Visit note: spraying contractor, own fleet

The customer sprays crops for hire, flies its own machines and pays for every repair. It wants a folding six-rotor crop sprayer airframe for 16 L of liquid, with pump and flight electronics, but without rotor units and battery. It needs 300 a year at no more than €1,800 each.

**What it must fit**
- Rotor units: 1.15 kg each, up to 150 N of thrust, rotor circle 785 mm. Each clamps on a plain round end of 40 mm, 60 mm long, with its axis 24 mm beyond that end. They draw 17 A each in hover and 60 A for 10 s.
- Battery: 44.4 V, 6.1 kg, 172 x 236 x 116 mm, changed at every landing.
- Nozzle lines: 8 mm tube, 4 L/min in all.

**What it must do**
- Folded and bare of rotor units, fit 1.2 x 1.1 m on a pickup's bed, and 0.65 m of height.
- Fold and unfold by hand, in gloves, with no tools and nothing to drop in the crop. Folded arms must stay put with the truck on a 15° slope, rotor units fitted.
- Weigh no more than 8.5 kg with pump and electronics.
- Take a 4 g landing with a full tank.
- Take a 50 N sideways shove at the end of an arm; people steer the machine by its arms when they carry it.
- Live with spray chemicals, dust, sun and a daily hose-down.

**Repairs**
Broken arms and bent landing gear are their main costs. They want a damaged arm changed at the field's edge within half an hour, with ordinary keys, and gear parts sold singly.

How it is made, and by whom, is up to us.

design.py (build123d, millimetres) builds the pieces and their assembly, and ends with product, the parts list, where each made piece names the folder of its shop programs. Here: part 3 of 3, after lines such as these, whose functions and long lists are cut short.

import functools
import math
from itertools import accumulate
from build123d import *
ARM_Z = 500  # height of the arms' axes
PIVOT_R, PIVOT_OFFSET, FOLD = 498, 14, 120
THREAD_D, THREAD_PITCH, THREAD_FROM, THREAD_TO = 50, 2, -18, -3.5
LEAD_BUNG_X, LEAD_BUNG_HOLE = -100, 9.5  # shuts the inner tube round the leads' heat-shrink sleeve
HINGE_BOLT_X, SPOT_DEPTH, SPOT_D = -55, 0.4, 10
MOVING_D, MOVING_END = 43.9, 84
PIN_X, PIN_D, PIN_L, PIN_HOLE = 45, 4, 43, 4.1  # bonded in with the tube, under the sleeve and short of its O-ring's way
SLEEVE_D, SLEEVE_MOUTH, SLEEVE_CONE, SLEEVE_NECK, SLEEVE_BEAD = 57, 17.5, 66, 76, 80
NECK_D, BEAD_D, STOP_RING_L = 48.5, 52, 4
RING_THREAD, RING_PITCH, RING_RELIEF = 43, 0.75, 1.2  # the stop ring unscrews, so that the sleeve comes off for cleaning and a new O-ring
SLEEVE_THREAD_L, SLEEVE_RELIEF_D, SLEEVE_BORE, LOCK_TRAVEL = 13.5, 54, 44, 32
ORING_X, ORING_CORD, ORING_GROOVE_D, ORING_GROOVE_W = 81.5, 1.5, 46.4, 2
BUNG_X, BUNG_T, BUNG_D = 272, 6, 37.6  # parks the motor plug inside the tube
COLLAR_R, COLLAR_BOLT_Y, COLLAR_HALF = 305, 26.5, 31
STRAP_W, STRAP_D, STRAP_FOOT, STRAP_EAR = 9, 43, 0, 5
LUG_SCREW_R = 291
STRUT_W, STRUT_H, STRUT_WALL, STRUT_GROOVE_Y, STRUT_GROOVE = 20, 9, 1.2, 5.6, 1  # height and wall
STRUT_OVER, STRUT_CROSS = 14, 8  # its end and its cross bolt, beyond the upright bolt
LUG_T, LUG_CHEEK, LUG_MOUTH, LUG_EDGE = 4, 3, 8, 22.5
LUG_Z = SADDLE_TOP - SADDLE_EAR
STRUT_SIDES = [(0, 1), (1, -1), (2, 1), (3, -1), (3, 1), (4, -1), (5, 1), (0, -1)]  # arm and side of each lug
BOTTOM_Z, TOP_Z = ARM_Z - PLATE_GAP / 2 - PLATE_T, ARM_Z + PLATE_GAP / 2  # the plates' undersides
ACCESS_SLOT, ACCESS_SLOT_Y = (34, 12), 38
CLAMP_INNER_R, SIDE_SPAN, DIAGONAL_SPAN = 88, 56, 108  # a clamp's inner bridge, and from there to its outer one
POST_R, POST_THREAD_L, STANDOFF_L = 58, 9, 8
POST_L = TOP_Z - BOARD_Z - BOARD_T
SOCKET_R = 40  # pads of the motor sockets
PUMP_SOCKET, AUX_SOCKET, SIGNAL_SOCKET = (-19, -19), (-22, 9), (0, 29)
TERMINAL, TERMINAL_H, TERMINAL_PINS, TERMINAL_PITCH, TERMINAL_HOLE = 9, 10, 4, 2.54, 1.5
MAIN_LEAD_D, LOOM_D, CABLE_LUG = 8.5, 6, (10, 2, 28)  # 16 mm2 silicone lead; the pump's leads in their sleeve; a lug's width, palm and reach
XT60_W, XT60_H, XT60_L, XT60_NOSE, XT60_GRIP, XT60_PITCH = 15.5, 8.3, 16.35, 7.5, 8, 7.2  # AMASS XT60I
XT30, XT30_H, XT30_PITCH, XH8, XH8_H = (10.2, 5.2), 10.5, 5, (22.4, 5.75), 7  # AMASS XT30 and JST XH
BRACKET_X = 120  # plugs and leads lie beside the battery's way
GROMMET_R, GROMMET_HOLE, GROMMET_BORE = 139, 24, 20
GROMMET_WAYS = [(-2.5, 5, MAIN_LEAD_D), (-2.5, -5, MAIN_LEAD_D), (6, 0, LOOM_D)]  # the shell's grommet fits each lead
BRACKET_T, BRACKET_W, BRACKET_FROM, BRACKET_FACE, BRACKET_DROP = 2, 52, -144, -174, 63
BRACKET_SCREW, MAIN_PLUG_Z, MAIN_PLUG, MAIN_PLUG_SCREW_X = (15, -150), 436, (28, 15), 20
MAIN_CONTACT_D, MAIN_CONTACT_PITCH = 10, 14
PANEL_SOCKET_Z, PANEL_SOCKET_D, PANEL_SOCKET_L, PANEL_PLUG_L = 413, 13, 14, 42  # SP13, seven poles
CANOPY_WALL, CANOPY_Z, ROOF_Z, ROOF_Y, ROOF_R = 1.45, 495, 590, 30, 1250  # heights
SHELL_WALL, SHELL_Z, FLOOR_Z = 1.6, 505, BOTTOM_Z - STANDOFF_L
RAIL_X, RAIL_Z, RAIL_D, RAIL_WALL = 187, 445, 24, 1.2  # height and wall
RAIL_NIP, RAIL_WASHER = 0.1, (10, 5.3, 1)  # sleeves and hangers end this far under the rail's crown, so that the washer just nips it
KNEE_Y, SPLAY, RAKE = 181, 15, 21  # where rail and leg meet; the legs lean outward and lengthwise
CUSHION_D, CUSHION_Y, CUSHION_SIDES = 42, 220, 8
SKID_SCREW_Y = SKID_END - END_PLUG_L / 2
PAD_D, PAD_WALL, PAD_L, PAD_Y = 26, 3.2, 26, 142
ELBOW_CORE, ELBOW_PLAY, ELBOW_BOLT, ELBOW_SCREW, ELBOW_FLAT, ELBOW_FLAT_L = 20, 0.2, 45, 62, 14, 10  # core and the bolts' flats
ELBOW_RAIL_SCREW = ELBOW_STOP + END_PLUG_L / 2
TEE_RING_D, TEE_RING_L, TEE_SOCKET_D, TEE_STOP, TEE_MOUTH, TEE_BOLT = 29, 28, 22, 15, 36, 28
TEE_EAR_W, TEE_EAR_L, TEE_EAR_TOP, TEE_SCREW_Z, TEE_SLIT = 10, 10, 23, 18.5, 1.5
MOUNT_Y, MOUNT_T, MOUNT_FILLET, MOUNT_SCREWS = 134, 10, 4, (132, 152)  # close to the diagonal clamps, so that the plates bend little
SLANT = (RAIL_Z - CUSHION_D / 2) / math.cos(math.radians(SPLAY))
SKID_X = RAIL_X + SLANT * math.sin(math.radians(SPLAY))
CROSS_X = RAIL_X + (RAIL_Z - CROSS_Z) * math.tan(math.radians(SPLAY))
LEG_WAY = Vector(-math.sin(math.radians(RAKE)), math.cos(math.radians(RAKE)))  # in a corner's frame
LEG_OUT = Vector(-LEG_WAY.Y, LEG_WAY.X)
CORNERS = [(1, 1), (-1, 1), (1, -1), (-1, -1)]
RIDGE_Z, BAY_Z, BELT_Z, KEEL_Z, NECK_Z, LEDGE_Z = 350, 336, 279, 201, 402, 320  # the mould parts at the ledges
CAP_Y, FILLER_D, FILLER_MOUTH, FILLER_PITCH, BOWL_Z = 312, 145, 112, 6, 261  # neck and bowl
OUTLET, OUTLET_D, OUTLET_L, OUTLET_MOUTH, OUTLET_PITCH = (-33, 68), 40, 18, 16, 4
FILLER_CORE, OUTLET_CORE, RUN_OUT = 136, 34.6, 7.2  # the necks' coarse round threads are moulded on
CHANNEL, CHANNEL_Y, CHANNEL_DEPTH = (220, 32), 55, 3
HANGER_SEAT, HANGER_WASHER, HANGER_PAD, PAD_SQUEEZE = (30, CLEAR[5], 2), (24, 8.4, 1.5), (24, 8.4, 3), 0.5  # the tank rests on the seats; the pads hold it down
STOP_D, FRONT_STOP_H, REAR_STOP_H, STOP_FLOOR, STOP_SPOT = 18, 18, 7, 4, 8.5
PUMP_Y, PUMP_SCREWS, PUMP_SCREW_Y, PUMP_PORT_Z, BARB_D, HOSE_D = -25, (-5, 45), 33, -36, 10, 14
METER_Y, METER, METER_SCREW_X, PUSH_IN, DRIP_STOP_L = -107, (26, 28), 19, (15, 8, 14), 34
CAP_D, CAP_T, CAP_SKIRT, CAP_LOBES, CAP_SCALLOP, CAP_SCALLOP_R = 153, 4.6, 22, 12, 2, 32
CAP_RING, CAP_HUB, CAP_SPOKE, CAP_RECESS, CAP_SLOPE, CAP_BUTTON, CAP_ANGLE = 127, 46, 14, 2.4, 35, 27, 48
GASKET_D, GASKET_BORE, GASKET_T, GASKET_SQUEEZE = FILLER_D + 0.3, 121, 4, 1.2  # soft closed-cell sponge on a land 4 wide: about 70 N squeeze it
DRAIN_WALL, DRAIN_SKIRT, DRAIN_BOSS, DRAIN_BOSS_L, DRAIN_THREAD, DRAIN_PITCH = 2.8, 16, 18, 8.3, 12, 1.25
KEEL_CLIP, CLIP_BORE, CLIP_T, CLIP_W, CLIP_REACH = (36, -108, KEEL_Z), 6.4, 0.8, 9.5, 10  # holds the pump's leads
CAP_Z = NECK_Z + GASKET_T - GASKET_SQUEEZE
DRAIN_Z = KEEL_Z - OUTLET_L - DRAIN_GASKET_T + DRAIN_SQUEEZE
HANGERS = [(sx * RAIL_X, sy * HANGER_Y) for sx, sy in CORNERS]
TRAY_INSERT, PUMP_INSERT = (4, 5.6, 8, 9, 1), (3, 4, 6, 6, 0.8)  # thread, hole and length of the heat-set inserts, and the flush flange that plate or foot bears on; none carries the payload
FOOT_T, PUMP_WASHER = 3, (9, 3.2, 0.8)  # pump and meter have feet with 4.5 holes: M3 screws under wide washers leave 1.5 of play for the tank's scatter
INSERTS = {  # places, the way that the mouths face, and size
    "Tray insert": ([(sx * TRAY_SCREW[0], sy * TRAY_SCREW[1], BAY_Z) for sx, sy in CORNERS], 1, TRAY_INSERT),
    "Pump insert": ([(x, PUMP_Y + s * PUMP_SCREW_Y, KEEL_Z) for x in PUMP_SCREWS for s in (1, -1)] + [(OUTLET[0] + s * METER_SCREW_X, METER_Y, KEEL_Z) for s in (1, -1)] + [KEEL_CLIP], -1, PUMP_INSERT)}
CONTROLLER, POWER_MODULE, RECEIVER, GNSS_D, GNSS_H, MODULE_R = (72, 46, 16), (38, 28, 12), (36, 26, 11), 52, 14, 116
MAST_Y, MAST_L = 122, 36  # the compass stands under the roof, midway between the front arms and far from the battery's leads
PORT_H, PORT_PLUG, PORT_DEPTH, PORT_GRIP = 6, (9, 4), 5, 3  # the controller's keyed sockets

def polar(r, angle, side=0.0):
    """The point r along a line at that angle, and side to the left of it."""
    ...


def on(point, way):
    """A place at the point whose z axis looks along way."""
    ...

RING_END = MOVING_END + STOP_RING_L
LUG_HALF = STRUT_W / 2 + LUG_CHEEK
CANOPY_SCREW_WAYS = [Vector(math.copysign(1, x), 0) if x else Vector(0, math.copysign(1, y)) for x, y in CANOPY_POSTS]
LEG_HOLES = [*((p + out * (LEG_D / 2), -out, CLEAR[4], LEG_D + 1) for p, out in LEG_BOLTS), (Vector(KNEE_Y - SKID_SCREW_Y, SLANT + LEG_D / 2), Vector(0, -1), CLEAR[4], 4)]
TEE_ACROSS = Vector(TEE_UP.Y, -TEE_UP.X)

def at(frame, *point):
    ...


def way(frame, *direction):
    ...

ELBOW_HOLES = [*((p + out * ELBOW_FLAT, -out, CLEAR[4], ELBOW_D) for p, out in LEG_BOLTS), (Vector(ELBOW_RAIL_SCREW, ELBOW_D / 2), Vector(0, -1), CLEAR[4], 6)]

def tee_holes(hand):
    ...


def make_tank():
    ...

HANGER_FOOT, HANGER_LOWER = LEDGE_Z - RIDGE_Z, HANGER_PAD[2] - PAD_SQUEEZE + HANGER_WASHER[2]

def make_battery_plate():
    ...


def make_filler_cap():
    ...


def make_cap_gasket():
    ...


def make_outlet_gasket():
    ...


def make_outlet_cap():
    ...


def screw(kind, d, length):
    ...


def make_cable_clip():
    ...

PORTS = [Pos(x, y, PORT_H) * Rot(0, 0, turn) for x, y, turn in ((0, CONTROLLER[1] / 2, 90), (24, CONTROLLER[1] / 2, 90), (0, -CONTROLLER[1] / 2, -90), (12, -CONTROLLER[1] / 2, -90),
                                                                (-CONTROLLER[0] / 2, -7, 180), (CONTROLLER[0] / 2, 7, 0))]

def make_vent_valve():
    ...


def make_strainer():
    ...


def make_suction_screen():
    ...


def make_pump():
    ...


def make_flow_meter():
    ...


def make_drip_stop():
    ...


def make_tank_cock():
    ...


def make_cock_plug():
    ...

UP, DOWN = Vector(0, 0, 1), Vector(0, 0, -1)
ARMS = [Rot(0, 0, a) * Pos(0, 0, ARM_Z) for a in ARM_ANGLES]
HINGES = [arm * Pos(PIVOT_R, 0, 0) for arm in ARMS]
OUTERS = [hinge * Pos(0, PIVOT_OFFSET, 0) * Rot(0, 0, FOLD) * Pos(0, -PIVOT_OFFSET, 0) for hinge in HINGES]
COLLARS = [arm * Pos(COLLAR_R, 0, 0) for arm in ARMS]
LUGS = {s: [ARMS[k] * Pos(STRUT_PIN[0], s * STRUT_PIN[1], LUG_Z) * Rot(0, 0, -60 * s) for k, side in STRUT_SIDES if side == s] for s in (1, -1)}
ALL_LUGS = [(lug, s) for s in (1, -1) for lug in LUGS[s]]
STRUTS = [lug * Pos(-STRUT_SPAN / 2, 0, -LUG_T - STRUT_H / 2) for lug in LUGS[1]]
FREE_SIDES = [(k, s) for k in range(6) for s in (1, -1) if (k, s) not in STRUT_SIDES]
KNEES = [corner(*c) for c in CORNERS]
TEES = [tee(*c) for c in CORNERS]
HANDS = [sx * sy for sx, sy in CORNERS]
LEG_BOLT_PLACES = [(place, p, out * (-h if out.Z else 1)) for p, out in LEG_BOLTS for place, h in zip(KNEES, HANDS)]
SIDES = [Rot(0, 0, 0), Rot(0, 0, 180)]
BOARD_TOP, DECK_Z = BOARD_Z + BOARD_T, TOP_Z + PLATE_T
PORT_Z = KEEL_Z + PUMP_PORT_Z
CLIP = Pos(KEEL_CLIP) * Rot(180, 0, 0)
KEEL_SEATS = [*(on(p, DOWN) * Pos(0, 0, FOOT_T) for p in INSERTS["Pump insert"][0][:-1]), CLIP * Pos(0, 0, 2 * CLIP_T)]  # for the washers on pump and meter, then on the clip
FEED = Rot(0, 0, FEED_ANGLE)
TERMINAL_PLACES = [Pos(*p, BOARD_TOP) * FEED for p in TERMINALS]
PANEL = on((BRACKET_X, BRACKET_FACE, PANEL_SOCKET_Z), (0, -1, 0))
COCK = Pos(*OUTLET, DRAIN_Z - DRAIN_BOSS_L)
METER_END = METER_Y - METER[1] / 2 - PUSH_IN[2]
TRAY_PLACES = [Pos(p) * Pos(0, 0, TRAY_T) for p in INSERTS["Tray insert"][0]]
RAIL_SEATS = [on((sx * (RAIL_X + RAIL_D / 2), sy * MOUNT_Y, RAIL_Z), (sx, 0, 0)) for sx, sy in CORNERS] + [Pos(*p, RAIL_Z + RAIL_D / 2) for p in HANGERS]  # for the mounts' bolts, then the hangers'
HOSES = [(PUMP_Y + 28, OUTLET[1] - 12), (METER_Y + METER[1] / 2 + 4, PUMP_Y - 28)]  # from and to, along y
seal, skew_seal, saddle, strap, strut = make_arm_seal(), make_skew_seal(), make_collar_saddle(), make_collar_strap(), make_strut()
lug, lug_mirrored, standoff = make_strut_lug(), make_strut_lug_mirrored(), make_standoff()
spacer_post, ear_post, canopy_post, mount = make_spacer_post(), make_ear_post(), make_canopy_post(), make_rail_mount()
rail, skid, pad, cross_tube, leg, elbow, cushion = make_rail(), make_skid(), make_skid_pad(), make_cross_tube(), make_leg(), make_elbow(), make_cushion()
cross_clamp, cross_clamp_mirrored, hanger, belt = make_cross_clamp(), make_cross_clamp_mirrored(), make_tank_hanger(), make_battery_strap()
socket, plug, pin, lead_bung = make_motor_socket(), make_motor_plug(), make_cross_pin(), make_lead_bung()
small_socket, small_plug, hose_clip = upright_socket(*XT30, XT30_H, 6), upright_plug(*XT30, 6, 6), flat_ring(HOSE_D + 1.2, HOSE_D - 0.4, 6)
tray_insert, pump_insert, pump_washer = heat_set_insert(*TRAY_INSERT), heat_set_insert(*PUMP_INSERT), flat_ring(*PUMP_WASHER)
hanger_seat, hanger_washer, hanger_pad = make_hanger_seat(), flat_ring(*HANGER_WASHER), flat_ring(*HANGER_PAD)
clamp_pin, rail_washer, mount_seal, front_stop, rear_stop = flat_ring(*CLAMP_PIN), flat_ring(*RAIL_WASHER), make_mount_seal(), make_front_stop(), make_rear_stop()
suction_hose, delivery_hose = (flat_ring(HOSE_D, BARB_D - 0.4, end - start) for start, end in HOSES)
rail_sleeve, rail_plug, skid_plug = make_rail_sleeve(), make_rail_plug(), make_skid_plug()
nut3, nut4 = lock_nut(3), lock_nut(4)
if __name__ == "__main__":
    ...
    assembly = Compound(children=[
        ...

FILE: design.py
        *[outer * Pos(BUNG_X + XT60_GRIP - 1, 0, 0) * Rot(0, 0, 180) * plug for outer in OUTERS],  # Motor plug

        *[collar * saddle for collar in COLLARS],  # Collar saddle
        *[collar * strap for collar in COLLARS],  # Collar strap
        *[place * lug for place in LUGS[1]],  # Strut lug
        *[place * lug_mirrored for place in LUGS[-1]],  # Mirrored strut lug
        *[place * strut for place in STRUTS],  # Strut
        *[COLLARS[k] * Pos(0, s * COLLAR_BOLT_Y, STRAP_FOOT + STRAP_EAR) * screw("button", 4, 20) for k, s in STRUT_SIDES],  # Collar bolt
        *[COLLARS[k] * Pos(0, s * COLLAR_BOLT_Y, STRAP_FOOT + STRAP_EAR) * screw("button", 4, 16) for k, s in FREE_SIDES],  # Short collar bolt
        *[COLLARS[k] * Pos(0, s * COLLAR_BOLT_Y, LUG_Z - LUG_T * ((k, s) in STRUT_SIDES)) * Rot(180, 0, 0) * nut4 for k, s in STRUT_SIDES + FREE_SIDES],  # Collar nut
        *[ARMS[k] * on((LUG_SCREW_R, s * COLLAR_BOLT_Y, LUG_Z - LUG_T), DOWN) * screw("cap", 3, 8) for k, s in STRUT_SIDES],  # Lug screw
        *[place * screw("button", 4, 20) for place, _ in ALL_LUGS],  # Strut bolt
        *[place * on((0, 0, -LUG_T - STRUT_H), DOWN) * nut4 for place, _ in ALL_LUGS],  # Strut nut
        *[place * on((STRUT_CROSS, s * LUG_HALF, -LUG_T - STRUT_H / 2), (0, s, 0)) * screw("button", 3, 35) for place, s in ALL_LUGS],  # Strut cross bolt
        *[place * on((STRUT_CROSS, -s * LUG_HALF, -LUG_T - STRUT_H / 2), (0, -s, 0)) * nut3 for place, s in ALL_LUGS],  # Strut cross nut

        *[side * Pos(RAIL_X, 0, RAIL_Z) * rail for side in SIDES],  # Rail
        *[place * Pos(0, 0, -RAIL_NIP) * rail_sleeve for place in RAIL_SEATS[:4]],  # Rail sleeve
        *[place * rail_washer for place in RAIL_SEATS],  # Rail washer
        *[Pos(sx * RAIL_X, sy * MOUNT_Y, RAIL_Z) * Rot(0, 0, 90 - 90 * sx) * mount for sx, sy in CORNERS],  # Rail mount
        *[place * Pos(0, 0, RAIL_WASHER[2]) * screw("button", 5, 40) for place in RAIL_SEATS[:4]],  # Rail bolt
        *[place * elbow for place in KNEES],  # Elbow
        *[place * leg for place in KNEES],  # Leg
        *[place * cushion for place in KNEES],  # Cushion
        *[place * on(p + out * ELBOW_FLAT, out) * screw("cap", 4, 35) for place, p, out in LEG_BOLT_PLACES],  # Leg bolt
        *[place * on(p - out * ELBOW_FLAT, -out) * nut4 for place, p, out in LEG_BOLT_PLACES],  # Leg nut
        *[place * Pos(ELBOW_RAIL_SCREW, 0, 0) * rail_plug for place in KNEES],  # Rail plug
        *[place * Pos(KNEE_Y - SKID_SCREW_Y, SLANT, 0) * skid_plug for place in KNEES],  # Skid plug
        *[place * on(ELBOW_HOLES[2][0], (0, 1, 0)) * screw("button", 4, 12) for place in KNEES],  # Elbow screw
        *[place * on(LEG_HOLES[2][0], (0, 1, 0)) * screw("button", 4, 10) for place in KNEES],  # Skid screw
        *[side * Pos(SKID_X, 0, CUSHION_D / 2) * skid for side in SIDES],  # Skid
        *[Pos(sx * SKID_X, sy * PAD_Y, CUSHION_D / 2) * pad for sx, sy in CORNERS],  # Skid pad
        *[place * cross_clamp for place, h in zip(TEES, HANDS) if h > 0],  # Cross clamp
        *[place * cross_clamp_mirrored for place, h in zip(TEES, HANDS) if h < 0],  # Mirrored cross clamp
        *[TEES[k] * Pos(CROSS_X, 0, 0) * Rot(0, 0, 90) * cross_tube for k in (0, 3)],  # Cross tube
        *[place * on((TEE_BOLT, 0, h * TEE_SOCKET_D / 2), (0, 0, h)) * screw("button", 3, 30) for place, h in zip(TEES, HANDS)],  # Cross bolt
        *[place * on((TEE_BOLT, 0, -h * TEE_SOCKET_D / 2), (0, 0, -h)) * nut3 for place, h in zip(TEES, HANDS)],  # Cross nut
        *[place * on(tee_holes(h)[1][0] - TEE_ACROSS * 0.25, -TEE_ACROSS) * screw("cap", 3, 16) for place, h in zip(TEES, HANDS)],  # Pinch bolt
        *[place * on(tee_holes(h)[1][0] + TEE_ACROSS * (TEE_EAR_W + 0.25), TEE_ACROSS) * nut3 for place, h in zip(TEES, HANDS)],  # Pinch nut

        make_tank(),  # Tank-1
        *[Pos(p) * tray_insert for p in INSERTS["Tray insert"][0]],  # Tray insert
        *[on(p, DOWN) * pump_insert for p in INSERTS["Pump insert"][0]],  # Pump insert
        *[Pos(*p, RIDGE_Z) * hanger for p in HANGERS],  # Tank hanger
        *[place * Pos(0, 0, RAIL_WASHER[2]) * screw("button", 5, 12) for place in RAIL_SEATS[4:]],  # Hanger bolt
        *[Pos(*p, RIDGE_Z + HANGER_LOWER - HANGER_WASHER[2]) * hanger_washer for p in HANGERS],  # Hanger washer
        *[Pos(*p, RIDGE_Z - PAD_SQUEEZE) * hanger_pad for p in HANGERS],  # Hanger pad
        *[Pos(*p, LEDGE_Z - HANGER_SEAT[2]) * hanger_seat for p in HANGERS],  # Hanger seat
        *[on((*p, LEDGE_Z - HANGER_SEAT[2]), DOWN) * screw("button", 5, 12) for p in HANGERS],  # Seat screw
        Pos(0, 0, BAY_Z) * make_battery_plate(),  # Battery plate-1
        *[Pos(0, s * CHANNEL_Y, BAY_Z) * belt for s in (1, -1)],  # Battery strap
        *[place * front_stop for place in TRAY_PLACES[:2]],  # Front stop
        *[place * rear_stop for place in TRAY_PLACES[2:]],  # Rear stop
        *[place * Pos(0, 0, STOP_FLOOR) * screw("button", 4, 12) for place in TRAY_PLACES],  # Tray screw
        Pos(0, CAP_Y, NECK_Z) * make_strainer(),  # Strainer-1
        Pos(0, CAP_Y, CAP_Z) * make_filler_cap(),  # Filler cap-1
        Pos(0, CAP_Y, CAP_Z - GASKET_T) * make_cap_gasket(),  # Cap gasket-1
        Pos(0, CAP_Y, CAP_Z + CAP_RECESS) * make_vent_valve(),  # Vent valve-1
        Pos(*OUTLET, DRAIN_Z) * make_outlet_cap(),  # Outlet cap-1
        Pos(*OUTLET, DRAIN_Z) * make_outlet_gasket(),  # Outlet gasket-1
        Pos(*OUTLET, DRAIN_Z) * make_suction_screen(),  # Suction screen-1
        COCK * make_tank_cock(),  # Tank cock-1
        COCK * make_cock_plug(),  # Cock plug-1
        on((OUTLET[0], HOSES[0][0], PORT_Z), (0, 1, 0)) * suction_hose,  # Suction hose-1
        on((OUTLET[0], HOSES[1][0], PORT_Z), (0, 1, 0)) * delivery_hose,  # Delivery hose-1
        *[on((OUTLET[0], y, PORT_Z), (0, 1, 0)) * hose_clip for start, end in HOSES for y in (start + 4, end - 10)],  # Hose clip
        Pos(OUTLET[0], METER_Y, KEEL_Z) * make_flow_meter(),  # Flow meter-1
        on((OUTLET[0], METER_END, PORT_Z), (0, -1, 0)) * make_drip_stop(),  # Drip stop-1
        Pos(0, PUMP_Y, KEEL_Z) * make_pump(),  # Pump-1

        *[place * pump_washer for place in KEEL_SEATS],  # Pump washer
        *[place * Pos(0, 0, PUMP_WASHER[2]) * screw("button", 3, 10) for place in KEEL_SEATS[:-1]],  # Pump screw
        CLIP * make_cable_clip(),  # Cable clip-1
        KEEL_SEATS[-1] * Pos(0, 0, PUMP_WASHER[2]) * screw("button", 3, 8),  # Clip screw-1
    ])

    # ======== Product
    RED, CARBON, BLACK, GREY = "#f5141e plastic", "#1c1c1e plastic", "#2c2c2e anodised aluminium", "#8e9094 anodised aluminium"
    PAINT, MILKY, RUBBER, YELLOW, STEEL = "#2a2a2c paint", "#cfd1cf plastic", "black rubber", "#e8b818 plastic", "stainless steel"
    FOAM = "dark grey foam"  # closed-cell EPDM sponge
    LAMINATE = "carbon fibre epoxy"
    ALLOY, PROFILE, CASTING = "aluminium 6061-T6", "aluminium 6063-T6", "aluminium A356"
    SIX, FOUR = range(6), range(4)

    def made(name, material, finish, **more):
        return {name: {"folder": name.lower().replace(" ", "_"), "material": material, "finish": finish, **more}}

    def bought(name, what, finish, material, grams, **more):
        return {name: {"bought": what, "finish": finish, "material": material, "grams": grams, **more}}

    def thread(male, d, pitch, start, end):
        return {"male": male, "d": d, "pitch": pitch, "from": list(start), "to": list(end)}

    def copies(name, *numbers):
        return [f"{name}-{n + 1}" for group in numbers for n in ([group] if isinstance(group, int) else group)]

    def xyz(v):
        return [round(c, 4) for c in Vector(v)]

    def put(names, direction=None, travel=0, **more):
        names = [names] if isinstance(names, str) else names
        return {"put": names, **({"from": xyz(direction), "travel": travel} if direction is not None else {}), **more}

    def group(name, *steps):
        return {"group": name, "steps": list(steps)}

    # Screws in tapped metal are set with medium threadlocker. The nuts lock themselves; those of bolts across a hollow tube are only drawn snug.
    STANDARD = {
        "ISO4762 M3x8": ["Lug screw"], "ISO4762 M3x16": ["Pinch bolt"], "ISO4762 M4x35": ["Leg bolt"], "ISO4762 M4x40": ["Clamp bolt"], "ISO4762 M4x50": ["Hinge bolt"], "ISO4762 M4x60": ["Ear bolt"],
        "ISO7380 M3x6": ["Shell screw"], "ISO7380 M3x8": ["Post screw", "Bracket screw", "Clip screw"], "ISO7380 M3x10": ["Retaining screw", "Access screw", "Canopy screw", "Plug screw", "Pump screw"],
        "ISO7380 M3x12": ["Stop screw"], "ISO7380 M3x30": ["Cross bolt"], "ISO7380 M3x35": ["Strut cross bolt"],
        "ISO7380 M4x10": ["Clamp screw", "Mount screw", "Skid screw", "Mast screw"], "ISO7380 M4x12": ["Elbow screw", "Tray screw"],
        "ISO7380 M4x16": ["Short collar bolt"], "ISO7380 M4x20": ["Collar bolt", "Strut bolt"],
        "ISO7380 M5x8": ["Terminal screw"], "ISO7380 M5x12": ["Hanger bolt", "Seat screw"], "ISO7380 M5x40": ["Rail bolt"], "ISO7089 M5": ["Rail washer"],
        "ISO10511 M3": ["Stop nut", "Standoff nut", "Plug nut", "Strut cross nut", "Cross nut", "Pinch nut"], "ISO10511 M4": ["Hinge nut", "Collar nut", "Strut nut", "Leg nut"]}
    COCK_NAME = "three-way plug cock for spray liquids, swivel inlet M12 x 1.25 with seal, two 10 mm barbs"
    STANDOFF_THREADS = [thread(False, 3, 0.5, (0, 0, 0), (0, 0, 6.5)), thread(True, 3, 0.5, (0, 0, STANDOFF_L), (0, 0, STANDOFF_L + 6))]

    pieces = {
        **made("Canopy", "ABS with ASA cap layer", RED), **made("Lower shell", "ABS with ASA cap layer", RED),
        **made("Bottom plate", LAMINATE, CARBON), **made("Top plate", LAMINATE, CARBON), **made("Access plate", LAMINATE, CARBON), **made("Battery plate", LAMINATE, CARBON),
        **made("Upper side clamp", ALLOY, BLACK), **made("Lower side clamp", ALLOY, BLACK), **made("Upper diagonal clamp", ALLOY, BLACK), **made("Lower diagonal clamp", ALLOY, BLACK),
        **made("Ear post", ALLOY, BLACK), **made("Canopy post", ALLOY, BLACK),
        **made("Power board", "FR4", "black plastic"), **made("Plug bracket", "aluminium 5052-H32", BLACK),
        **made("Inner tube", LAMINATE, CARBON), **made("Outer tube", LAMINATE, CARBON), **made("Side seal", "rubber EPDM", RUBBER), **made("Skew seal", "rubber EPDM", RUBBER),
        **made("Fixed half", ALLOY, BLACK, threads=[thread(True, THREAD_D, THREAD_PITCH, (THREAD_FROM, 0, 0), (THREAD_TO, 0, 0))]),
        **made("Moving half", ALLOY, GREY, threads=[thread(True, RING_THREAD, RING_PITCH, (MOVING_END + RING_RELIEF, 0, 0), (RING_END, 0, 0))]),
        **made("Lock sleeve", ALLOY, BLACK, threads=[thread(False, THREAD_D, THREAD_PITCH, (SLEEVE_MOUTH, 0, 0), (SLEEVE_MOUTH + SLEEVE_THREAD_L, 0, 0))]),
        **made("Stop ring", ALLOY, BLACK, threads=[thread(False, RING_THREAD, RING_PITCH, (0, 0, 0), (STOP_RING_L, 0, 0))]), **made("Cross pin", "stainless steel 304", STEEL),
        **made("Plug bung", "foam", FOAM), **made("Lead bung", "foam", FOAM), **made("Mount seal", "rubber EPDM", RUBBER),
        **made("Collar saddle", PROFILE, GREY), **made("Collar strap", ALLOY, BLACK), **made("Strut", PROFILE, "#5c5e62 anodised aluminium"),
        **made("Strut lug", ALLOY, GREY), **made("Mirrored strut lug", ALLOY, GREY),
        **made("Rail", ALLOY, BLACK), **made("Rail sleeve", ALLOY, "aluminium"), **made("Rail mount", ALLOY, BLACK), **made("Elbow", CASTING, "#6a6c70 paint"), **made("Leg", ALLOY, "#7c7e82 anodised aluminium"),
        **made("Rail plug", ALLOY, "aluminium"), **made("Skid plug", ALLOY, "aluminium"), **made("Skid", ALLOY, BLACK), **made("Skid pad", "rubber EPDM", RUBBER), **made("Cross tube", ALLOY, BLACK),
        **made("Cross clamp", CASTING, PAINT), **made("Mirrored cross clamp", CASTING, PAINT),
        **made("Tank", "HDPE", MILKY, threads=[thread(True, FILLER_D, FILLER_PITCH, (0, CAP_Y, NECK_Z - RUN_OUT), (0, CAP_Y, NECK_Z - CAP_SKIRT)),
                                               thread(True, OUTLET_D, OUTLET_PITCH, (*OUTLET, KEEL_Z - OUTLET_L + RUN_OUT), (*OUTLET, KEEL_Z - 1))]),
        **made("Tank hanger", ALLOY, BLACK), **made("Hanger seat", ALLOY, BLACK),
        **made("Front stop", "acetal (POM)", "black plastic"), **made("Rear stop", "acetal (POM)", "black plastic"),
        **made("Filler cap", "HDPE", "#3a3a3c plastic", threads=[thread(False, FILLER_D, FILLER_PITCH, (0, 0, -RUN_OUT), (0, 0, -CAP_SKIRT))]),
        **made("Outlet cap", "PP", "white plastic", threads=[thread(False, OUTLET_D, OUTLET_PITCH, (0, 0, RUN_OUT), (0, 0, DRAIN_SKIRT)), thread(False, DRAIN_THREAD, DRAIN_PITCH, (0, 0, 0), (0, 0, -DRAIN_BOSS_L))]),
        **made("Cap gasket", "foam", FOAM), **made("Outlet gasket", "silicone", "white rubber"),
        **{name: {"bought": what, "finish": STEEL} for what, names in STANDARD.items() for name in names},
        **bought("Tray insert", "flanged heat-set insert M4 x 8, flange 9 x 1, 6.3 over the knurl, for a 5.6 hole", "brass", "brass C360", 1.3, threads=[thread(False, 4, 0.7, (0, 0, 0), (0, 0, -TRAY_INSERT[2]))]),
        **bought("Pump insert", "flanged heat-set insert M3 x 6, flange 6 x 0.8, 4.6 over the knurl, for a 4 hole", "brass", "brass C360", 0.45, threads=[thread(False, 3, 0.5, (0, 0, 0), (0, 0, -PUMP_INSERT[2]))]),
        **bought("Pump washer", "wide washer DIN 9021 M3, stainless", STEEL, "stainless steel 304", 0.35),
        "Sleeve O-ring": {"bought": f"ORING {SLEEVE_BORE - 1}x{ORING_CORD}", "material": "rubber NBR"},
        **bought("Pivot screw", "low-head shoulder screw 6 x 20, M5, class 10.9, zinc flake, with locking patch", "zinc steel", "alloy steel 42CrMo4", 6.5, threads=[thread(True, 5, 0.8, (0, 0, -20), (0, 0, -27))]),
        **bought("Thrust washer", "friction washer 12 x 6.2 x 1.5, woven lining, coefficient 0.4", "#5a4a3a plastic", "bakelite", 0.2),
        **bought("Disc springs", "three disc springs DIN 2093 A 12.5, stainless, in series", STEEL, "stainless spring steel 301", 1.5, flexible=True),
        **bought("Pivot bush", "spacer bush 6 x 8 x 5, hardened and ground", STEEL, "stainless steel 420", 0.9),
        **bought("Clamp pin", "slotted spring pin ISO 13337 6 x 8", STEEL, "stainless spring steel 301", 0.6),
        **bought("Hanger washer", "aluminium washer DIN 9021 M8", "aluminium", ALLOY, 1.6), **bought("Hanger pad", "rubber washer 24 x 8.4 x 3", RUBBER, "rubber EPDM", 1.4),
        **bought("Shell standoff", "hexagon standoff M3 x 8, male-female, anodised", GREY, ALLOY, 0.4, threads=STANDOFF_THREADS),
        **bought("Board standoff", "hexagon standoff M3 x 8, male-female, anodised", GREY, ALLOY, 0.4, threads=STANDOFF_THREADS),
        **bought("Spacer post", "hexagon standoff M3 x 40, female-female, anodised", GREY, ALLOY, 2,
                 threads=[thread(False, 3, 0.5, (0, 0, z), (0, 0, z + s * POST_THREAD_L)) for z, s in ((0, 1), (POST_L, -1))]),
        **bought("Cushion", "eight-sided foam skid sleeve 42 x 22 x 165", "#3c3c3e foam", "foam", 14),  # sold straight and plain; drawn bent, with the hole that is punched for the skid screw
        **bought("Grommet", "split three-way sealing grommet, 8.5, 8.5 and 6 mm, for a 24 mm hole in 1.6 mm sheet", RUBBER, "rubber EPDM", 2.5),
        **bought("Plate grommet", "snap-in grommet for a 24 mm hole in 2 mm sheet", RUBBER, "rubber EPDM", 1.5),
        **bought("Cable clip", "nylon P-clip 6.4 mm, for an M4 screw", "black plastic", "PA6", 0.5),
        **bought("Battery strap", "hook-and-loop battery strap 20 x 750", "black fabric", "fabric", 14),
        **bought("Vent valve", "cross-slit vent valve 8 mm, opens both ways at 5 mbar", "white rubber", "silicone", 0.5),
        **bought("Power terminal", "solder-in power terminal M5, 16 pins, tinned brass, 180 A, 360 A for 30 s", "tin", "brass C360", 5.5, threads=[thread(False, 5, 0.8, (0, 0, TERMINAL_H), (0, 0, 2))]),
        **bought("Cable lug", "crimped tube lug 16 mm2, M5, tinned copper, with heat-shrink sleeve", "tin", "copper", 5),
        **bought("Controller plug", "keyed signal plug with latch, 1.25 mm pitch", "white plastic", "PA6", 0.3),
        **bought("Pump socket", "SP13 panel socket, 7 poles, 5 A, IP68", "black plastic", "PA6", 5, threads=[thread(True, PANEL_SOCKET_D, 1, (0, 0, 0), (0, 0, -8))]),
        **bought("Socket nut", "nut M13 x 1 of the SP13 panel socket", "black plastic", "PA6", 0.5, threads=[thread(False, PANEL_SOCKET_D, 1, (0, 0, 0), (0, 0, 3))]),
        **bought("Pump plug", "SP13 cable plug, 7 poles, 5 A, IP68, keyed, with coupling ring", "#2858b8 plastic", "PA6", 11),
        **bought("Antenna mast", "antenna mast 36 mm, M4 foot, 28 mm dish", BLACK, ALLOY, 9, threads=[thread(False, 4, 0.7, (0, 0, 0), (0, 0, 10))]),
        **bought("Motor socket", "AMASS XT60IPW-M board socket, 60 A peak, with signal pin", YELLOW, "PA6", 4),
        **bought("Lead plug", "AMASS XT60I-F plug, 60 A peak, with signal pin", YELLOW, "PA6", 3.5),
        **bought("Motor plug", "AMASS XT60I-F plug, 60 A peak, with signal pin", YELLOW, "PA6", 3.5),
        **bought("Outlet socket", "AMASS XT30UPB-F board socket 15 A", YELLOW, "PA6", 1), **bought("Outlet plug", "AMASS XT30U-M plug 15 A", YELLOW, "PA6", 1),
        **bought("Signal socket", "JST B8B-XH-A header", "white plastic", "PA6", 0.7), **bought("Signal plug", "JST XHP-8 plug", "white plastic", "PA6", 0.6),
        **bought("Main plug", "anti-spark panel plug, 10 mm contacts, 60 V 150 A, 400 A for 10 s", "black plastic", "PA6", 45),
        **bought("Flight controller", "agricultural flight controller 5 V 3 W with inertial sensors and barometer, on its adhesive pad", "dark grey aluminium", ALLOY, 87),
        **bought("Power module", "power module 11 to 60 V in, 5 V 3 A out", "dark grey aluminium", ALLOY, 28),
        **bought("Receiver", "radio receiver 2.4 GHz, 5 V 0.7 W", "black plastic", "ABS", 14),
        **bought("Satellite antenna", "GNSS receiver and compass, 5 V 0.5 W", "black plastic", "ABS", 35),
        **bought("Pump", "brushless diaphragm pump with its controller, 44 to 61 V 150 W, 5 L/min, 3.5 bar, IP67", "#303236 plastic", "PA6-GF30", 388),
        **bought("Tank cock", COCK_NAME, "black plastic", "PP", 8, threads=[thread(True, DRAIN_THREAD, DRAIN_PITCH, (0, 0, 0), (0, 0, 8))]), **bought("Cock plug", COCK_NAME, "#2858b8 plastic", "PP", 3),
        # the mesh of both strainers isn't drawn
        **bought("Strainer", "basket strainer 110 mm for a sprayer's filler, 30 mesh stainless", "white plastic", "PP", 20),
        **bought("Suction screen", "suction strainer 15 x 32 with flange, 50 mesh stainless", "#2858b8 plastic", "PP", 2),
        **bought("Drip stop", "anti-drip check valve, opens at 0.7 bar, 8 mm stem, 8 mm push-in outlet for the nozzle lines", "black plastic", "acetal (POM)", 6),
        **bought("Suction hose", "silicone hose 14 x 10", "clear", "silicone", 5, tube=HOSE_D),
        **bought("Delivery hose", "braided silicone hose 14 x 10, 6 bar", "clear", "silicone", 4, tube=HOSE_D),
        **bought("Flow meter", "turbine flow meter 0.3 to 10 L/min, 5 V, barb in, 8 mm push-in outlet", "black plastic", "acetal (POM)", 30),
        **bought("Hose clip", "spring hose clip 14 mm", STEEL, "stainless spring steel 301", 1.5)}

    TEE_NAMES = ["Cross clamp-1", "Mirrored cross clamp-1", "Mirrored cross clamp-2", "Cross clamp-2"]
    SEAL_NAMES = ["Side seal-1", "Skew seal-1", "Skew seal-2", "Side seal-2", "Skew seal-3", "Skew seal-4"]
    LOWER_NAMES = [name.replace("Side seal", "Lower side clamp").replace("Skew seal", "Lower diagonal clamp") for name in SEAL_NAMES]
    LUG_NAMES = copies("Strut lug", FOUR) + copies("Mirrored strut lug", FOUR)

    def pairs(first, second, count, how):
        return [[a, b, how] for a, b in zip(copies(first, range(count)), copies(second, range(count)))]

    joins = [
        *pairs("Fixed half", "Inner tube", 6, "glue"), *pairs("Moving half", "Outer tube", 6, "glue"), *pairs("Thrust washer", "Moving half", 6, "glue"),
        *pairs("Cross pin", "Moving half", 6, "glue"), *pairs("Plug bung", "Outer tube", 6, "press"), *pairs("Motor plug", "Plug bung", 6, "press"), *pairs("Lead bung", "Inner tube", 6, "press"),
        *[[name, LOWER_NAMES[k], "press"] for k in SIX for name in copies("Clamp pin", 2 * k, 2 * k + 1)],
        *[[name, "Lower shell-1", "glue"] for name in copies("Mount seal", FOUR)],
        # plugs are held by their contacts' springs and pull off by hand
        *pairs("Lead plug", "Motor socket", 6, "press"), *pairs("Outlet plug", "Outlet socket", 2, "press"), *pairs("Signal plug", "Signal socket", 1, "press"),
        *[[name, "Flight controller-1", "press"] for name in copies("Controller plug", range(len(PORTS)))], ["Pump plug-1", "Pump socket-1", "press"],
        *pairs("Cushion", "Leg", 4, "press"),
        *[[name, f"Inner tube-{k + 1}", "press"] for k, name in enumerate(SEAL_NAMES)],
        *[[name, f"Leg-{k + 1}", "clamp"] for k, name in enumerate(TEE_NAMES)],
        *[[f"Skid pad-{k + 1}", f"Skid-{k % 2 + 1}", "press"] for k in FOUR],
        *[[f"{tube} plug-{k + 1}", f"{tube}-{k % 2 + 1}", "glue"] for tube in ("Rail", "Skid") for k in FOUR],
        *[[name, "Power board-1", "solder"] for name in copies("Motor socket", SIX) + copies("Outlet socket", 0, 1) + copies("Power terminal", 0, 1) + ["Signal socket-1"]],
        # the inserts are melted in; their knurl isn't drawn
        *[[name, "Tank-1", "press"] for kind, (places, _, _) in INSERTS.items() for name in copies(kind, range(len(places)))],
        # the modules sit on adhesive foam pads that peel off
        ["Flight controller-1", "Access plate-1", "glue"], *[[name, "Top plate-1", "glue"] for name in ("Power module-1", "Receiver-1")], ["Satellite antenna-1", "Antenna mast-1", "glue"],
        ["Strainer-1", "Tank-1", "rests"], ["Cap gasket-1", "Filler cap-1", "press"], ["Vent valve-1", "Filler cap-1", "press"],
        ["Outlet gasket-1", "Outlet cap-1", "press"], ["Suction screen-1", "Outlet gasket-1", "press"], ["Drip stop-1", "Flow meter-1", "press"],
        # the hoses are stretched over barbs, which are drawn plain
        ["Suction hose-1", "Pump-1", "press"], ["Suction hose-1", "Tank cock-1", "press"], *[[name, "Suction hose-1", "clamp"] for name in copies("Hose clip", 0, 1)],
        ["Delivery hose-1", "Pump-1", "press"], ["Delivery hose-1", "Flow meter-1", "press"], *[[name, "Delivery hose-1", "clamp"] for name in copies("Hose clip", 2, 3)]]

    # These leads run 35 K warm in hover, and 10 s of full thrust add 30 K. The battery is the buyer's and has its own cell protection; the rotors' line has no fuse, as a blown one would drop the aircraft.
    # Rotor units (the buyer's, 17 A in hover, 60 A peak each): board socket -> two 12 AWG leads and a signal lead through tube and hinge -> motor plug in the tube's end.
    # Each pair is twisted as far as the lead bung, which keeps its field from the compass.
    # Pump, 44.4 V 3.4 A: outlet on the board, with a 5 A ceramic fuse -> two 18 AWG leads -> pump socket and plug, where the tank comes off -> pump.
    # The pump's speed signal and the flow meter's three-core lead (5 V, pulses) take the same plug -> flight controller.
    # 5 V 3 A: outlet with a 1 A ceramic fuse -> power module -> flight controller -> receiver and satellite antenna. Six rotor signals: flight controller -> signal socket -> board -> motor sockets.
    # Stop: no button; the pilot disarms by radio, and pulling the main plug cuts everything.
    TWIST, TWIST_TURNS = 90, 3

    def arm_lead(k, d, finish, pin, bung, side, z, radius):
        """From the board through the inner tube and its bung, round the pivot at that radius, and out to the motor plug; it lies slack in the tubes when the arm is straight."""
        arm, body, y = ARMS[k], f"arm {k + 1}", PIVOT_OFFSET - radius
        plug_z = BOARD_TOP + XT60_H / 2 - ARM_Z
        start, end = (SOCKET_R + XT60_L + XT60_GRIP, pin[0], plug_z + pin[1]), PIVOT_R + LEAD_BUNG_X + BUNG_T / 2
        # four stations to a turn of the twist; the signal lead, with z = 0, lies straight beside the pair
        turns = [(end - n * TWIST / 4, 90 * n) for n in range(4 * TWIST_TURNS + 1, 0, -1)] if z else []
        twisted = [((x, bung - z * math.sin(math.radians(a)), z * math.cos(math.radians(a))), (TWIST / 2 / math.pi, *polar(z, a))) for x, a in turns] or [((150, -7, -2), (1, 0, 0))]
        inner = [(start, (1, 0, 0)), *twisted, *((p, (1, 0, 0)) for p in ((end, bung, z), (PIVOT_R + HINGE_BOLT_X, side, z), (PIVOT_R - 6, y, z)))]
        middle = HINGES[k] * Pos(0, PIVOT_OFFSET, 0) * Rot(0, 0, FOLD / 2)
        outer = [(6, y, z), (PIN_X, side, z), (BUNG_X - 1, -pin[0], pin[1])]
        return {"d": d, "finish": finish, "through": [
            *[["frame", xyz(at(arm, *p)), xyz(way(arm, *w).normalized())] for p, w in inner], ["frame", xyz(at(middle, 0, -radius - 0.5, z)), xyz(way(middle, 1, 0, 0))],
            *[[body, xyz(at(OUTERS[k], *p)), xyz(way(OUTERS[k], 1, 0, 0))] for p in outer]]}

    def lead(d, finish, *points):
        return {"d": d, "finish": finish, "through": [["frame", xyz(p), xyz(Vector(w).normalized())] for p, w in points]}

    AFT, FORE, LEFT, RIGHT = (0, -1, 0), (0, 1, 0), (-1, 0, 0), (1, 0, 0)
    PLUG_TOP, MODULE_Z, SLOT_Y = BOARD_TOP + XT30_H + 6, DECK_Z + PORT_H, ACCESS_SLOT_Y
    SIGNALS_PORT, ANTENNA_PORT, PUMP_PORT, METER_PORT, SUPPLY_PORT, RECEIVER_PORT = (at(Pos(0, 0, DECK_Z) * port, PORT_GRIP, 0, 0) for port in PORTS)

    INWARD, MAIN_BEND, LOOM_R, LOOM_Z = way(FEED, -1, 0, 0), 3.1 * MAIN_LEAD_D, GROMMET_R + GROMMET_WAYS[2][0], 514
    CLIP_LOOP = at(CLIP, CLIP_REACH, 0, CLIP_BORE / 2 + CLIP_T)
    INTO_THE_BODY = [(at(PANEL, 0, 0, -PANEL_SOCKET_L), FORE), ((138, -112, 415), FORE), ((138, -82, 434), (-0.3, 0.5, 1)), *((at(FEED, LOOM_R, 0, z), UP) for z in (FLOOR_Z - 3, 480)),
                     (at(FEED, 110, 0, LOOM_Z), INWARD), (at(FEED, 70, -9, LOOM_Z), INWARD), ((34, -SLOT_Y, LOOM_Z), LEFT)]
    DOWN_THE_TANK = [(at(PANEL, 0, 0, PANEL_PLUG_L), AFT), ((118, -240, PANEL_SOCKET_Z - 24), DOWN), ((106, -196, BELT_Z + 10), DOWN), ((66, -168, KEEL_Z + 20), (-0.5, 0.6, -0.7))]
    UNDER_THE_KEEL = [*((CLIP_LOOP + Vector(0, s * CLIP_W, 0), FORE) for s in (-1, 1)), ((84, PUMP_Y - 24, KEEL_Z - 20), FORE)]

    def bundled(turn, stations):
        """One of four leads that lie round a common line."""
        frames = [Plane(Vector(p), z_dir=Vector(w), x_dir=Vector(w).cross(Vector(1, 0.3, 0.5)).cross(Vector(w))) for p, w in stations]
        return [(frame.from_local_coords(polar(1.7, turn)), frame.z_dir) for frame in frames]

    def up_to(port):
        return [((port.X, -SLOT_Y, TOP_Z), UP), (port, FORE)]

    def down_to_pump(turn, y):
        return [*bundled(turn, DOWN_THE_TANK + UNDER_THE_KEEL), ((61, PUMP_Y + y, KEEL_Z - 25), LEFT)]

    def main_lead(k, s):
        u, v, _ = GROMMET_WAYS[k]
        foot, x = at(FEED, GROMMET_R + u, v, MAIN_PLUG_Z + MAIN_BEND), BRACKET_X + s * 6.5
        return [((BRACKET_X + s * MAIN_CONTACT_PITCH / 2, BRACKET_FACE + 22, MAIN_PLUG_Z), FORE), ((x, foot.Y - MAIN_BEND - 2, MAIN_PLUG_Z), FORE), (foot, UP), (at(FEED, GROMMET_R + u, v, 477), UP),
                (at(FEED, GROMMET_R + u - MAIN_BEND, v, 477 + MAIN_BEND), INWARD), (at(TERMINAL_PLACES[k], CABLE_LUG[2], 0, TERMINAL_H + MAIN_LEAD_D / 2 + 0.3), INWARD)]

    PUMP_LEADS = ((2.5, 0, "red rubber"), (-2.5, 90, "black rubber"))
    cables = [
        *[arm_lead(k, *spec) for k in SIX for spec in ((4.2, "red rubber", (-3.6, 0), 1, 8, 2.2, 14), (4.2, "black rubber", (3.6, 0), 1, 8, -2.2, 14), (1.8, "white plastic", (0, 3), -2.2, -6, 0, 18))],
        lead(MAIN_LEAD_D, "red rubber", *main_lead(1, -1)), lead(MAIN_LEAD_D, "black rubber", *main_lead(0, 1)),
        *[lead(2.2, colour, *bundled(turn, INTO_THE_BODY), ((dx - 4, -24 - dx, LOOM_Z), (-1, 0.5, 0)), ((PUMP_SOCKET[0] + dx, PUMP_SOCKET[1], PLUG_TOP), DOWN)) for dx, turn, colour in PUMP_LEADS],
        lead(1.8, "white plastic", *bundled(180, INTO_THE_BODY), *up_to(PUMP_PORT)), lead(2.4, "grey plastic", *bundled(270, INTO_THE_BODY), *up_to(METER_PORT)),
        *[lead(2.2, colour, *down_to_pump(turn, dx)) for dx, turn, colour in PUMP_LEADS], lead(1.8, "white plastic", *down_to_pump(180, -7)),
        lead(2.4, "grey plastic", *bundled(270, DOWN_THE_TANK), ((0, -150, KEEL_Z - 6), (-0.9, 0.2, -0.3)), ((OUTLET[0], METER_Y - METER[1] / 2, KEEL_Z - 14), FORE)),
        *[lead(2.2, colour, ((AUX_SOCKET[0] + dx, AUX_SOCKET[1], PLUG_TOP), UP), ((dx - 16, 23, LOOM_Z), FORE), ((dx - 11, SLOT_Y, TOP_Z + 1), UP), ((-34, SLOT_Y + dx, 540), LEFT),
               ((POWER_MODULE[0] / 2 - MODULE_R, 7 + dx, MODULE_Z), LEFT)) for dx, colour in ((2.5, "red rubber"), (-2.5, "black rubber"))],
        *[lead(1.8, colour, ((POWER_MODULE[0] / 2 - MODULE_R, SUPPLY_PORT.Y + dy, MODULE_Z), RIGHT), (SUPPLY_PORT + Vector(0, dy), RIGHT)) for dy, colour in ((1.5, "red rubber"), (-1.5, "black rubber"))],
        lead(3, "black rubber", (RECEIVER_PORT, RIGHT), ((MODULE_R - RECEIVER[0] / 2, RECEIVER_PORT.Y, MODULE_Z), RIGHT)),
        lead(3.5, "black rubber", (ANTENNA_PORT, FORE), ((0, MAST_Y - GNSS_D / 2, DECK_Z + MAST_L + GNSS_H / 2), FORE)),
        lead(1.4, "grey plastic", (SIGNALS_PORT, FORE), ((0, SLOT_Y, TOP_Z), DOWN), ((*SIGNAL_SOCKET, BOARD_TOP + XH8_H + 3), DOWN))]

    def arm_steps(k):
        n, out, along, side = k + 1, way(OUTERS[k], 1, 0, 0), way(ARMS[k], 1, 0, 0), way(ARMS[k], 0, 1, 0)
        return [
            group(f"sleeve {n}", put(f"Lock sleeve-{n}"), put(f"Sleeve O-ring-{n}", out, 25)),
            group(f"bung {n}", put(f"Plug bung-{n}"), put(f"Motor plug-{n}", -out, 20)),
            group(f"outer arm {n}", put(f"Moving half-{n}"), put(f"Outer tube-{n}", out, 75), put(f"Cross pin-{n}", UP, 50), put(f"@sleeve {n}", out, 295),
                  put(f"Stop ring-{n}", out, 225), put(f"@bung {n}", out, 40), put(f"Thrust washer-{n}", DOWN, 6), put(f"Disc springs-{n}", UP, 8)),
            group(f"arm {n}", put(f"Inner tube-{n}"), put(f"Lead bung-{n}", along, 80), put(f"Fixed half-{n}", along, 55), put(f"Hinge bolt-{n}", UP, 55), put(f"Hinge nut-{n}", DOWN, 12), put(SEAL_NAMES[k], -along, 215),
                  put(f"@outer arm {n}", out, 40), put(f"Pivot bush-{n}", UP, 15), put(f"Pivot screw-{n}", UP, 40))]

    def leg_steps(k):
        n, knee_at, h = k + 1, KNEES[k], HANDS[k]
        up, out = -way(knee_at, LEG_WAY), way(knee_at, 0, 0, h)
        return group(f"leg {n}", put(f"Leg-{n}"), put(f"Cushion-{n}", along=f"Leg-{n}"), put(TEE_NAMES[k], up, 255),
                     put(f"Elbow-{n}", up, 60), put(f"Leg bolt-{n}", -out, 40), put(f"Leg nut-{n}", out, 10),
                     put(f"Leg bolt-{n + 4}", way(knee_at, LEG_OUT), 40), put(f"Leg nut-{n + 4}", -way(knee_at, LEG_OUT), 10))

    def end_steps(n, ks):
        normal = way(TEES[ks[0]], 0, 0, HANDS[ks[0]])
        return group(f"end frame {n}", put(f"Cross tube-{n}"), *[put(f"@leg {k + 1}", (CORNERS[k][0], 0, 0), 30) for k in ks], put(copies("Cross bolt", ks), normal, 35), put(copies("Cross nut", ks), -normal, 12))

    def strut_steps(j):
        ends = [(n, way(ALL_LUGS[n][0], 0, ALL_LUGS[n][1], 0)) for n in (j, j + 4)]
        return group(f"strut {j + 1}", put(f"Strut-{j + 1}"), put([LUG_NAMES[j], LUG_NAMES[j + 4]], UP, 15), put(copies("Strut bolt", j, j + 4), UP, 25), put(copies("Strut nut", j, j + 4), DOWN, 12),
                     *[step for n, out in ends for step in (put(f"Strut cross bolt-{n + 1}", out, 40), put(f"Strut cross nut-{n + 1}", -out, 14))])

    order = [
        *[step for k in SIX for step in arm_steps(k)], *map(leg_steps, FOUR), end_steps(1, (0, 1)), end_steps(2, (2, 3)), *map(strut_steps, FOUR),
        group("board", put("Power board-1"), put(copies("Motor socket", SIX) + copies("Outlet socket", 0, 1) + copies("Power terminal", 0, 1) + ["Signal socket-1"], UP, 15)),
        group("lid", put("Top plate-1"), put(copies("Stop screw", SIX), UP, 15), put(copies("Stop nut", SIX), DOWN, 14), put("Antenna mast-1", UP, 10), put("Mast screw-1", DOWN, 14)),
        group("shell", put("Lower shell-1"), put(copies("Mount seal", FOUR), DOWN, 10)),
        group("bracket", put("Plug bracket-1"), put("Main plug-1", AFT, 26), put(copies("Plug screw", 0, 1), AFT, 14), put(copies("Plug nut", 0, 1), FORE, 8),
              put("Pump socket-1", AFT, 18), put("Socket nut-1", FORE, 16)),
        group("body", put("Bottom plate-1"), put("Plate grommet-1", DOWN, 10), put(copies("Shell standoff", range(9)), DOWN, 10), put(copies("Board standoff", SIX) + copies("Standoff nut", range(3)), UP, 10),
              put(copies("Canopy post", SIX), UP, 10), put(copies("Post screw", SIX), DOWN, 12), put("@board", UP, 40), put(copies("Spacer post", SIX), UP, 10),
              *[put(f"Lead plug-{k + 1}", way(ARMS[k], 1, 0, 0), 12) for k in SIX],
              put(copies("Lower side clamp", 0, 1) + copies("Lower diagonal clamp", FOUR), UP, 30), put(copies("Clamp screw", range(24)), DOWN, 12), put(copies("Clamp pin", range(12)), UP, 8),
              *[put(f"@arm {k + 1}", UP, 70) for k in SIX], put(copies("Upper side clamp", 0, 1) + copies("Upper diagonal clamp", FOUR), UP, 30),
              put(copies("Ear post", FOUR), UP, 10), put("@lid", UP, 20), put(copies("Clamp bolt", range(24)), UP, 40),
              put(copies("Retaining screw", SIX), UP, 14), put("@shell", DOWN, 50), put(copies("Shell screw", SIX), DOWN, 10), put("@bracket", DOWN, 10), put(copies("Bracket screw", range(3)), DOWN, 12),
              # the bracket comes with its leads made up; lugs and small plugs pass the open holes one by one, and the split grommet then closes round the leads
              put(copies("Cable lug", 0, 1), UP, 45), put(copies("Terminal screw", 0, 1), UP, 45), put(copies("Outlet plug", 0, 1) + ["Signal plug-1"], UP, 10), put("Grommet-1", DOWN, 10),
              put(copies("Collar saddle", SIX), DOWN, 25), put(copies("Collar strap", SIX), UP, 25), *[put(f"@strut {j + 1}", DOWN, 25) for j in FOUR], put(copies("Lug screw", range(8)), DOWN, 12),
              put(copies("Collar bolt", range(8)) + copies("Short collar bolt", FOUR), UP, 25), put(copies("Collar nut", range(12)), DOWN, 12)),
        group("tray", put("Battery plate-1"), put(copies("Battery strap", 0, 1), in_place="threaded")),
        group("outlet", put("Outlet cap-1"), put("Outlet gasket-1", UP, 18), put("Suction screen-1", UP, 20), put(["Tank cock-1", "Cock plug-1"], DOWN, 12)),
        *[group(f"hanger {n}", put(f"Tank hanger-{n}"), put(f"Hanger washer-{n}", DOWN, 38), put(f"Hanger pad-{n}", DOWN, 38)) for n in range(1, 5)],
        *[group(name.lower(), put(f"{name}-1"), put(f"Hose clip-{n}", AFT, 14), put(f"Hose clip-{n + 1}", FORE, 14)) for name, n in (("Suction hose", 1), ("Delivery hose", 3))],
        group("cap", put("Filler cap-1"), put(["Cap gasket-1", "Vent valve-1"], DOWN, 26)),
        *[group(f"{tube.lower()} {n}", put(f"{tube}-{n}"), put(f"{tube} plug-{n}", FORE, 15), put(f"{tube} plug-{n + 2}", AFT, 15),
                *([put(f"Skid pad-{n}", FORE, 135), put(f"Skid pad-{n + 2}", AFT, 135)] if tube == "Skid" else [])) for tube in ("Rail", "Skid") for n in (1, 2)],
        put("Tank-1"), put(copies("Tray insert", FOUR), UP, 14), put(copies("Pump insert", range(7)), DOWN, 12),
        put("@outlet", DOWN, 36), put("@suction hose", AFT, 24), put("Pump-1", AFT, 24), put("@delivery hose", AFT, 24), put("Flow meter-1", AFT, 24), put(copies("Pump washer", SIX), DOWN, 50), put(copies("Pump screw", SIX), DOWN, 50),
        put("Drip stop-1", AFT, 18), put("Cable clip-1", DOWN, 12), put("Pump washer-7", DOWN, 12), put("Clip screw-1", DOWN, 12),
        put("@tray", UP, 20), put(copies("Front stop", 0, 1) + copies("Rear stop", 0, 1), UP, 10), put(copies("Tray screw", FOUR), UP, 30), put("Strainer-1", UP, 32), put("@cap", UP, 26),
        *[put(f"@hanger {n}", UP, 36) for n in range(1, 5)], put(copies("Hanger seat", FOUR), DOWN, 60), put(copies("Seat screw", FOUR), DOWN, 60),
        put("@rail 1", UP, 30), put("@rail 2", UP, 30), put(copies("Rail washer", range(4, 8)), UP, 6), put(copies("Hanger bolt", FOUR), UP, 16),
        *[step for n, sx in ((0, 1), (1, -1)) for step in (put(copies("Rail mount", n, n + 2), (-sx, 0, 0), 14), put(copies("Rail sleeve", n, n + 2), (sx, 0, 0), 30),
                                                         put(copies("Rail washer", n, n + 2), (sx, 0, 0), 6), put(copies("Rail bolt", n, n + 2), (sx, 0, 0), 45))],
        put("@end frame 1", FORE, 200), put("@skid 1", AFT, 45), put("@skid 2", AFT, 45), put("@end frame 2", AFT, 60),
        *[put(copies("Elbow screw", n, n + 2) + copies("Skid screw", n, n + 2), way(KNEES[n], 0, 1, 0), 14) for n in (0, 1)],
        put("@body", UP, 60), put(copies("Mount screw", FOUR), UP, 70), put(copies("Ear bolt", FOUR), UP, 65), put("Pump plug-1", AFT, 14),
        # the cross tubes have found their height and angle on the squared gear; only now are their clamps pinched
        *[put(f"Pinch {part}-{k + 1}", way(TEES[k], TEE_ACROSS) * s, 20) for k in FOUR for part, s in (("bolt", -1), ("nut", 1))],
        put("Access plate-1", UP, 10), put(copies("Access screw", SIX), UP, 14), put(["Flight controller-1", "Power module-1", "Receiver-1", "Satellite antenna-1"], UP, 10),
        *[put(f"Controller plug-{k + 1}", way(port, 1, 0, 0), 8) for k, port in enumerate(PORTS)],
        put("Canopy-1", UP, 100), *[put(f"Canopy screw-{k + 1}", w, 14) for k, w in enumerate(CANOPY_SCREW_WAYS)]]

    LOCK_TURNS = (THREAD_TO - SLEEVE_MOUTH + LOCK_TRAVEL) / THREAD_PITCH
    FREE_TRAVEL = SLEEVE_MOUTH - THREAD_TO
    CAP_TURNS = 4
    ROTOR_R, THRUST = 825, 150  # newtons of one rotor

    def all_arms(**moves):
        return {name.format(k + 1): value for k in SIX for name, value in zip(("fold {}", "lock {}.slide", "lock {}.turn"), (moves.get(key) for key in ("fold", "slide", "turn"))) if value is not None}

    product = {
        "name": "Folding six-arm crop sprayer airframe, 16 L",
        "yearly": 300,
        "pieces": pieces,
        "bodies": {"frame": ["Bottom plate-1"],
                   **{f"arm {k + 1}": [f"{name}-{k + 1}" for name in ("Moving half", "Outer tube", "Cross pin", "Stop ring", "Plug bung", "Motor plug", "Thrust washer", "Disc springs")] for k in SIX},
                   **{f"sleeve {k + 1}": [f"Lock sleeve-{k + 1}", f"Sleeve O-ring-{k + 1}"] for k in SIX},
                   "cap": ["Filler cap-1", "Cap gasket-1", "Vent valve-1"], "cock": ["Cock plug-1"]},
        "joins": joins,
        "joints": [
            *[{"name": f"fold {k + 1}", "type": "hinge", "on": "frame", "moves": f"arm {k + 1}", "at": xyz(at(HINGES[k], 0, PIVOT_OFFSET, 0)), "axis": [0, 0, 1], "range": [-FOLD, 0],
               "holds_by": [f"Thrust washer-{k + 1}", f"Fixed half-{k + 1}"]} for k in SIX],
            *[{"name": f"lock {k + 1}", "type": "turn-slide", "on": f"arm {k + 1}", "moves": f"sleeve {k + 1}", "at": xyz(at(OUTERS[k], SLEEVE_CONE, 0, 0)), "axis": xyz(way(OUTERS[k], -1, 0, 0)),
               "range": [0, LOCK_TRAVEL], "after": {f"fold {k + 1}": -FOLD}, "holds_by": [f"Sleeve O-ring-{k + 1}", f"Moving half-{k + 1}"]} for k in SIX],
            {"name": "filler", "type": "screw", "on": "frame", "moves": "cap", "at": [0, CAP_Y, CAP_Z], "axis": [0, 0, 1], "pitch": FILLER_PITCH, "range": [0, 360 * CAP_TURNS], "comes_out": True},
            # 0 feeds the pump, 90 is shut, 180 drains the tank through the free barb
            {"name": "cock", "type": "hinge", "on": "frame", "moves": "cock", "at": xyz(COCK.position), "axis": [0, 0, 1], "range": [0, 180], "holds_by": ["Cock plug-1", "Tank cock-1"]}],
        "stops": [{"joint": "cock", "at": end, "between": ["Cock plug-1", "Tank cock-1"]} for end in (0, 180)] + [stop for n in range(1, 7) for stop in (
            {"joint": f"fold {n}", "at": -FOLD, "between": [f"Moving half-{n}", f"Fixed half-{n}"]}, {"joint": f"fold {n}", "at": 0, "between": [f"Lock sleeve-{n}", f"Fixed half-{n}"]},
            {"joint": f"lock {n}.slide", "at": 0, "between": [f"Lock sleeve-{n}", f"Stop ring-{n}"]}, {"joint": f"lock {n}.slide", "at": LOCK_TRAVEL, "between": [f"Lock sleeve-{n}", f"Moving half-{n}"]})],
        "cables": cables,
        "order": order,
        "tools": [{"on": "Tank-1", "at": [0, 0, BELT_Z], "payload_kg": 16}],
        "carries": [{"on": ["Tank-1"], "newtons": 160}, {"on": ["Battery plate-1"], "newtons": 60}],
        "show": [{"move": all_arms(fold=-FOLD), "seconds": 1.8}, {"move": all_arms(slide=FREE_TRAVEL), "seconds": 0.5},
                 {"move": all_arms(slide=LOCK_TRAVEL, turn=360 * LOCK_TURNS), "seconds": 1.3},
                 {"move": {"cock": 90, "filler": 360 * CAP_TURNS}, "seconds": 1.2}, {"move": {"cock": 0, "filler": 0}, "seconds": 1.2}],
        "spec": {"size": [1066, 962, ROOF_Z], "volts": 44.4,
                 "grams": 8500,
                 "flows": [{"of": "water", "bar": 0.025, "in": [0, CAP_Y, NECK_Z - 10], "out": [OUTLET[0], y, PORT_Z], "open": {"cock": angle}, "shut": {"cock": 90}, "bore": 6}
                           for y, angle in ((METER_END - DRIP_STOP_L + 2, 0), (OUTLET[1] + 26, 180))],
                 "loads": [*({"in": name, "bar": 0.025} for name in ("Tank-1", "Filler cap-1", "Outlet cap-1")),  # its head of liquid, and what the vent holds back
                           # a rotor's full thrust on a locked arm, given as the force at the hinge that bends the root as much
                           {"on": "Fixed half-1", "newtons": round(THRUST * (ROTOR_R - CLAMP_INNER_R - SIDE_SPAN) / (PIVOT_R - CLAMP_INNER_R - SIDE_SPAN)), "way": [0, 0, 1], "at": [PIVOT_R, 0, ARM_Z]}]},
    }
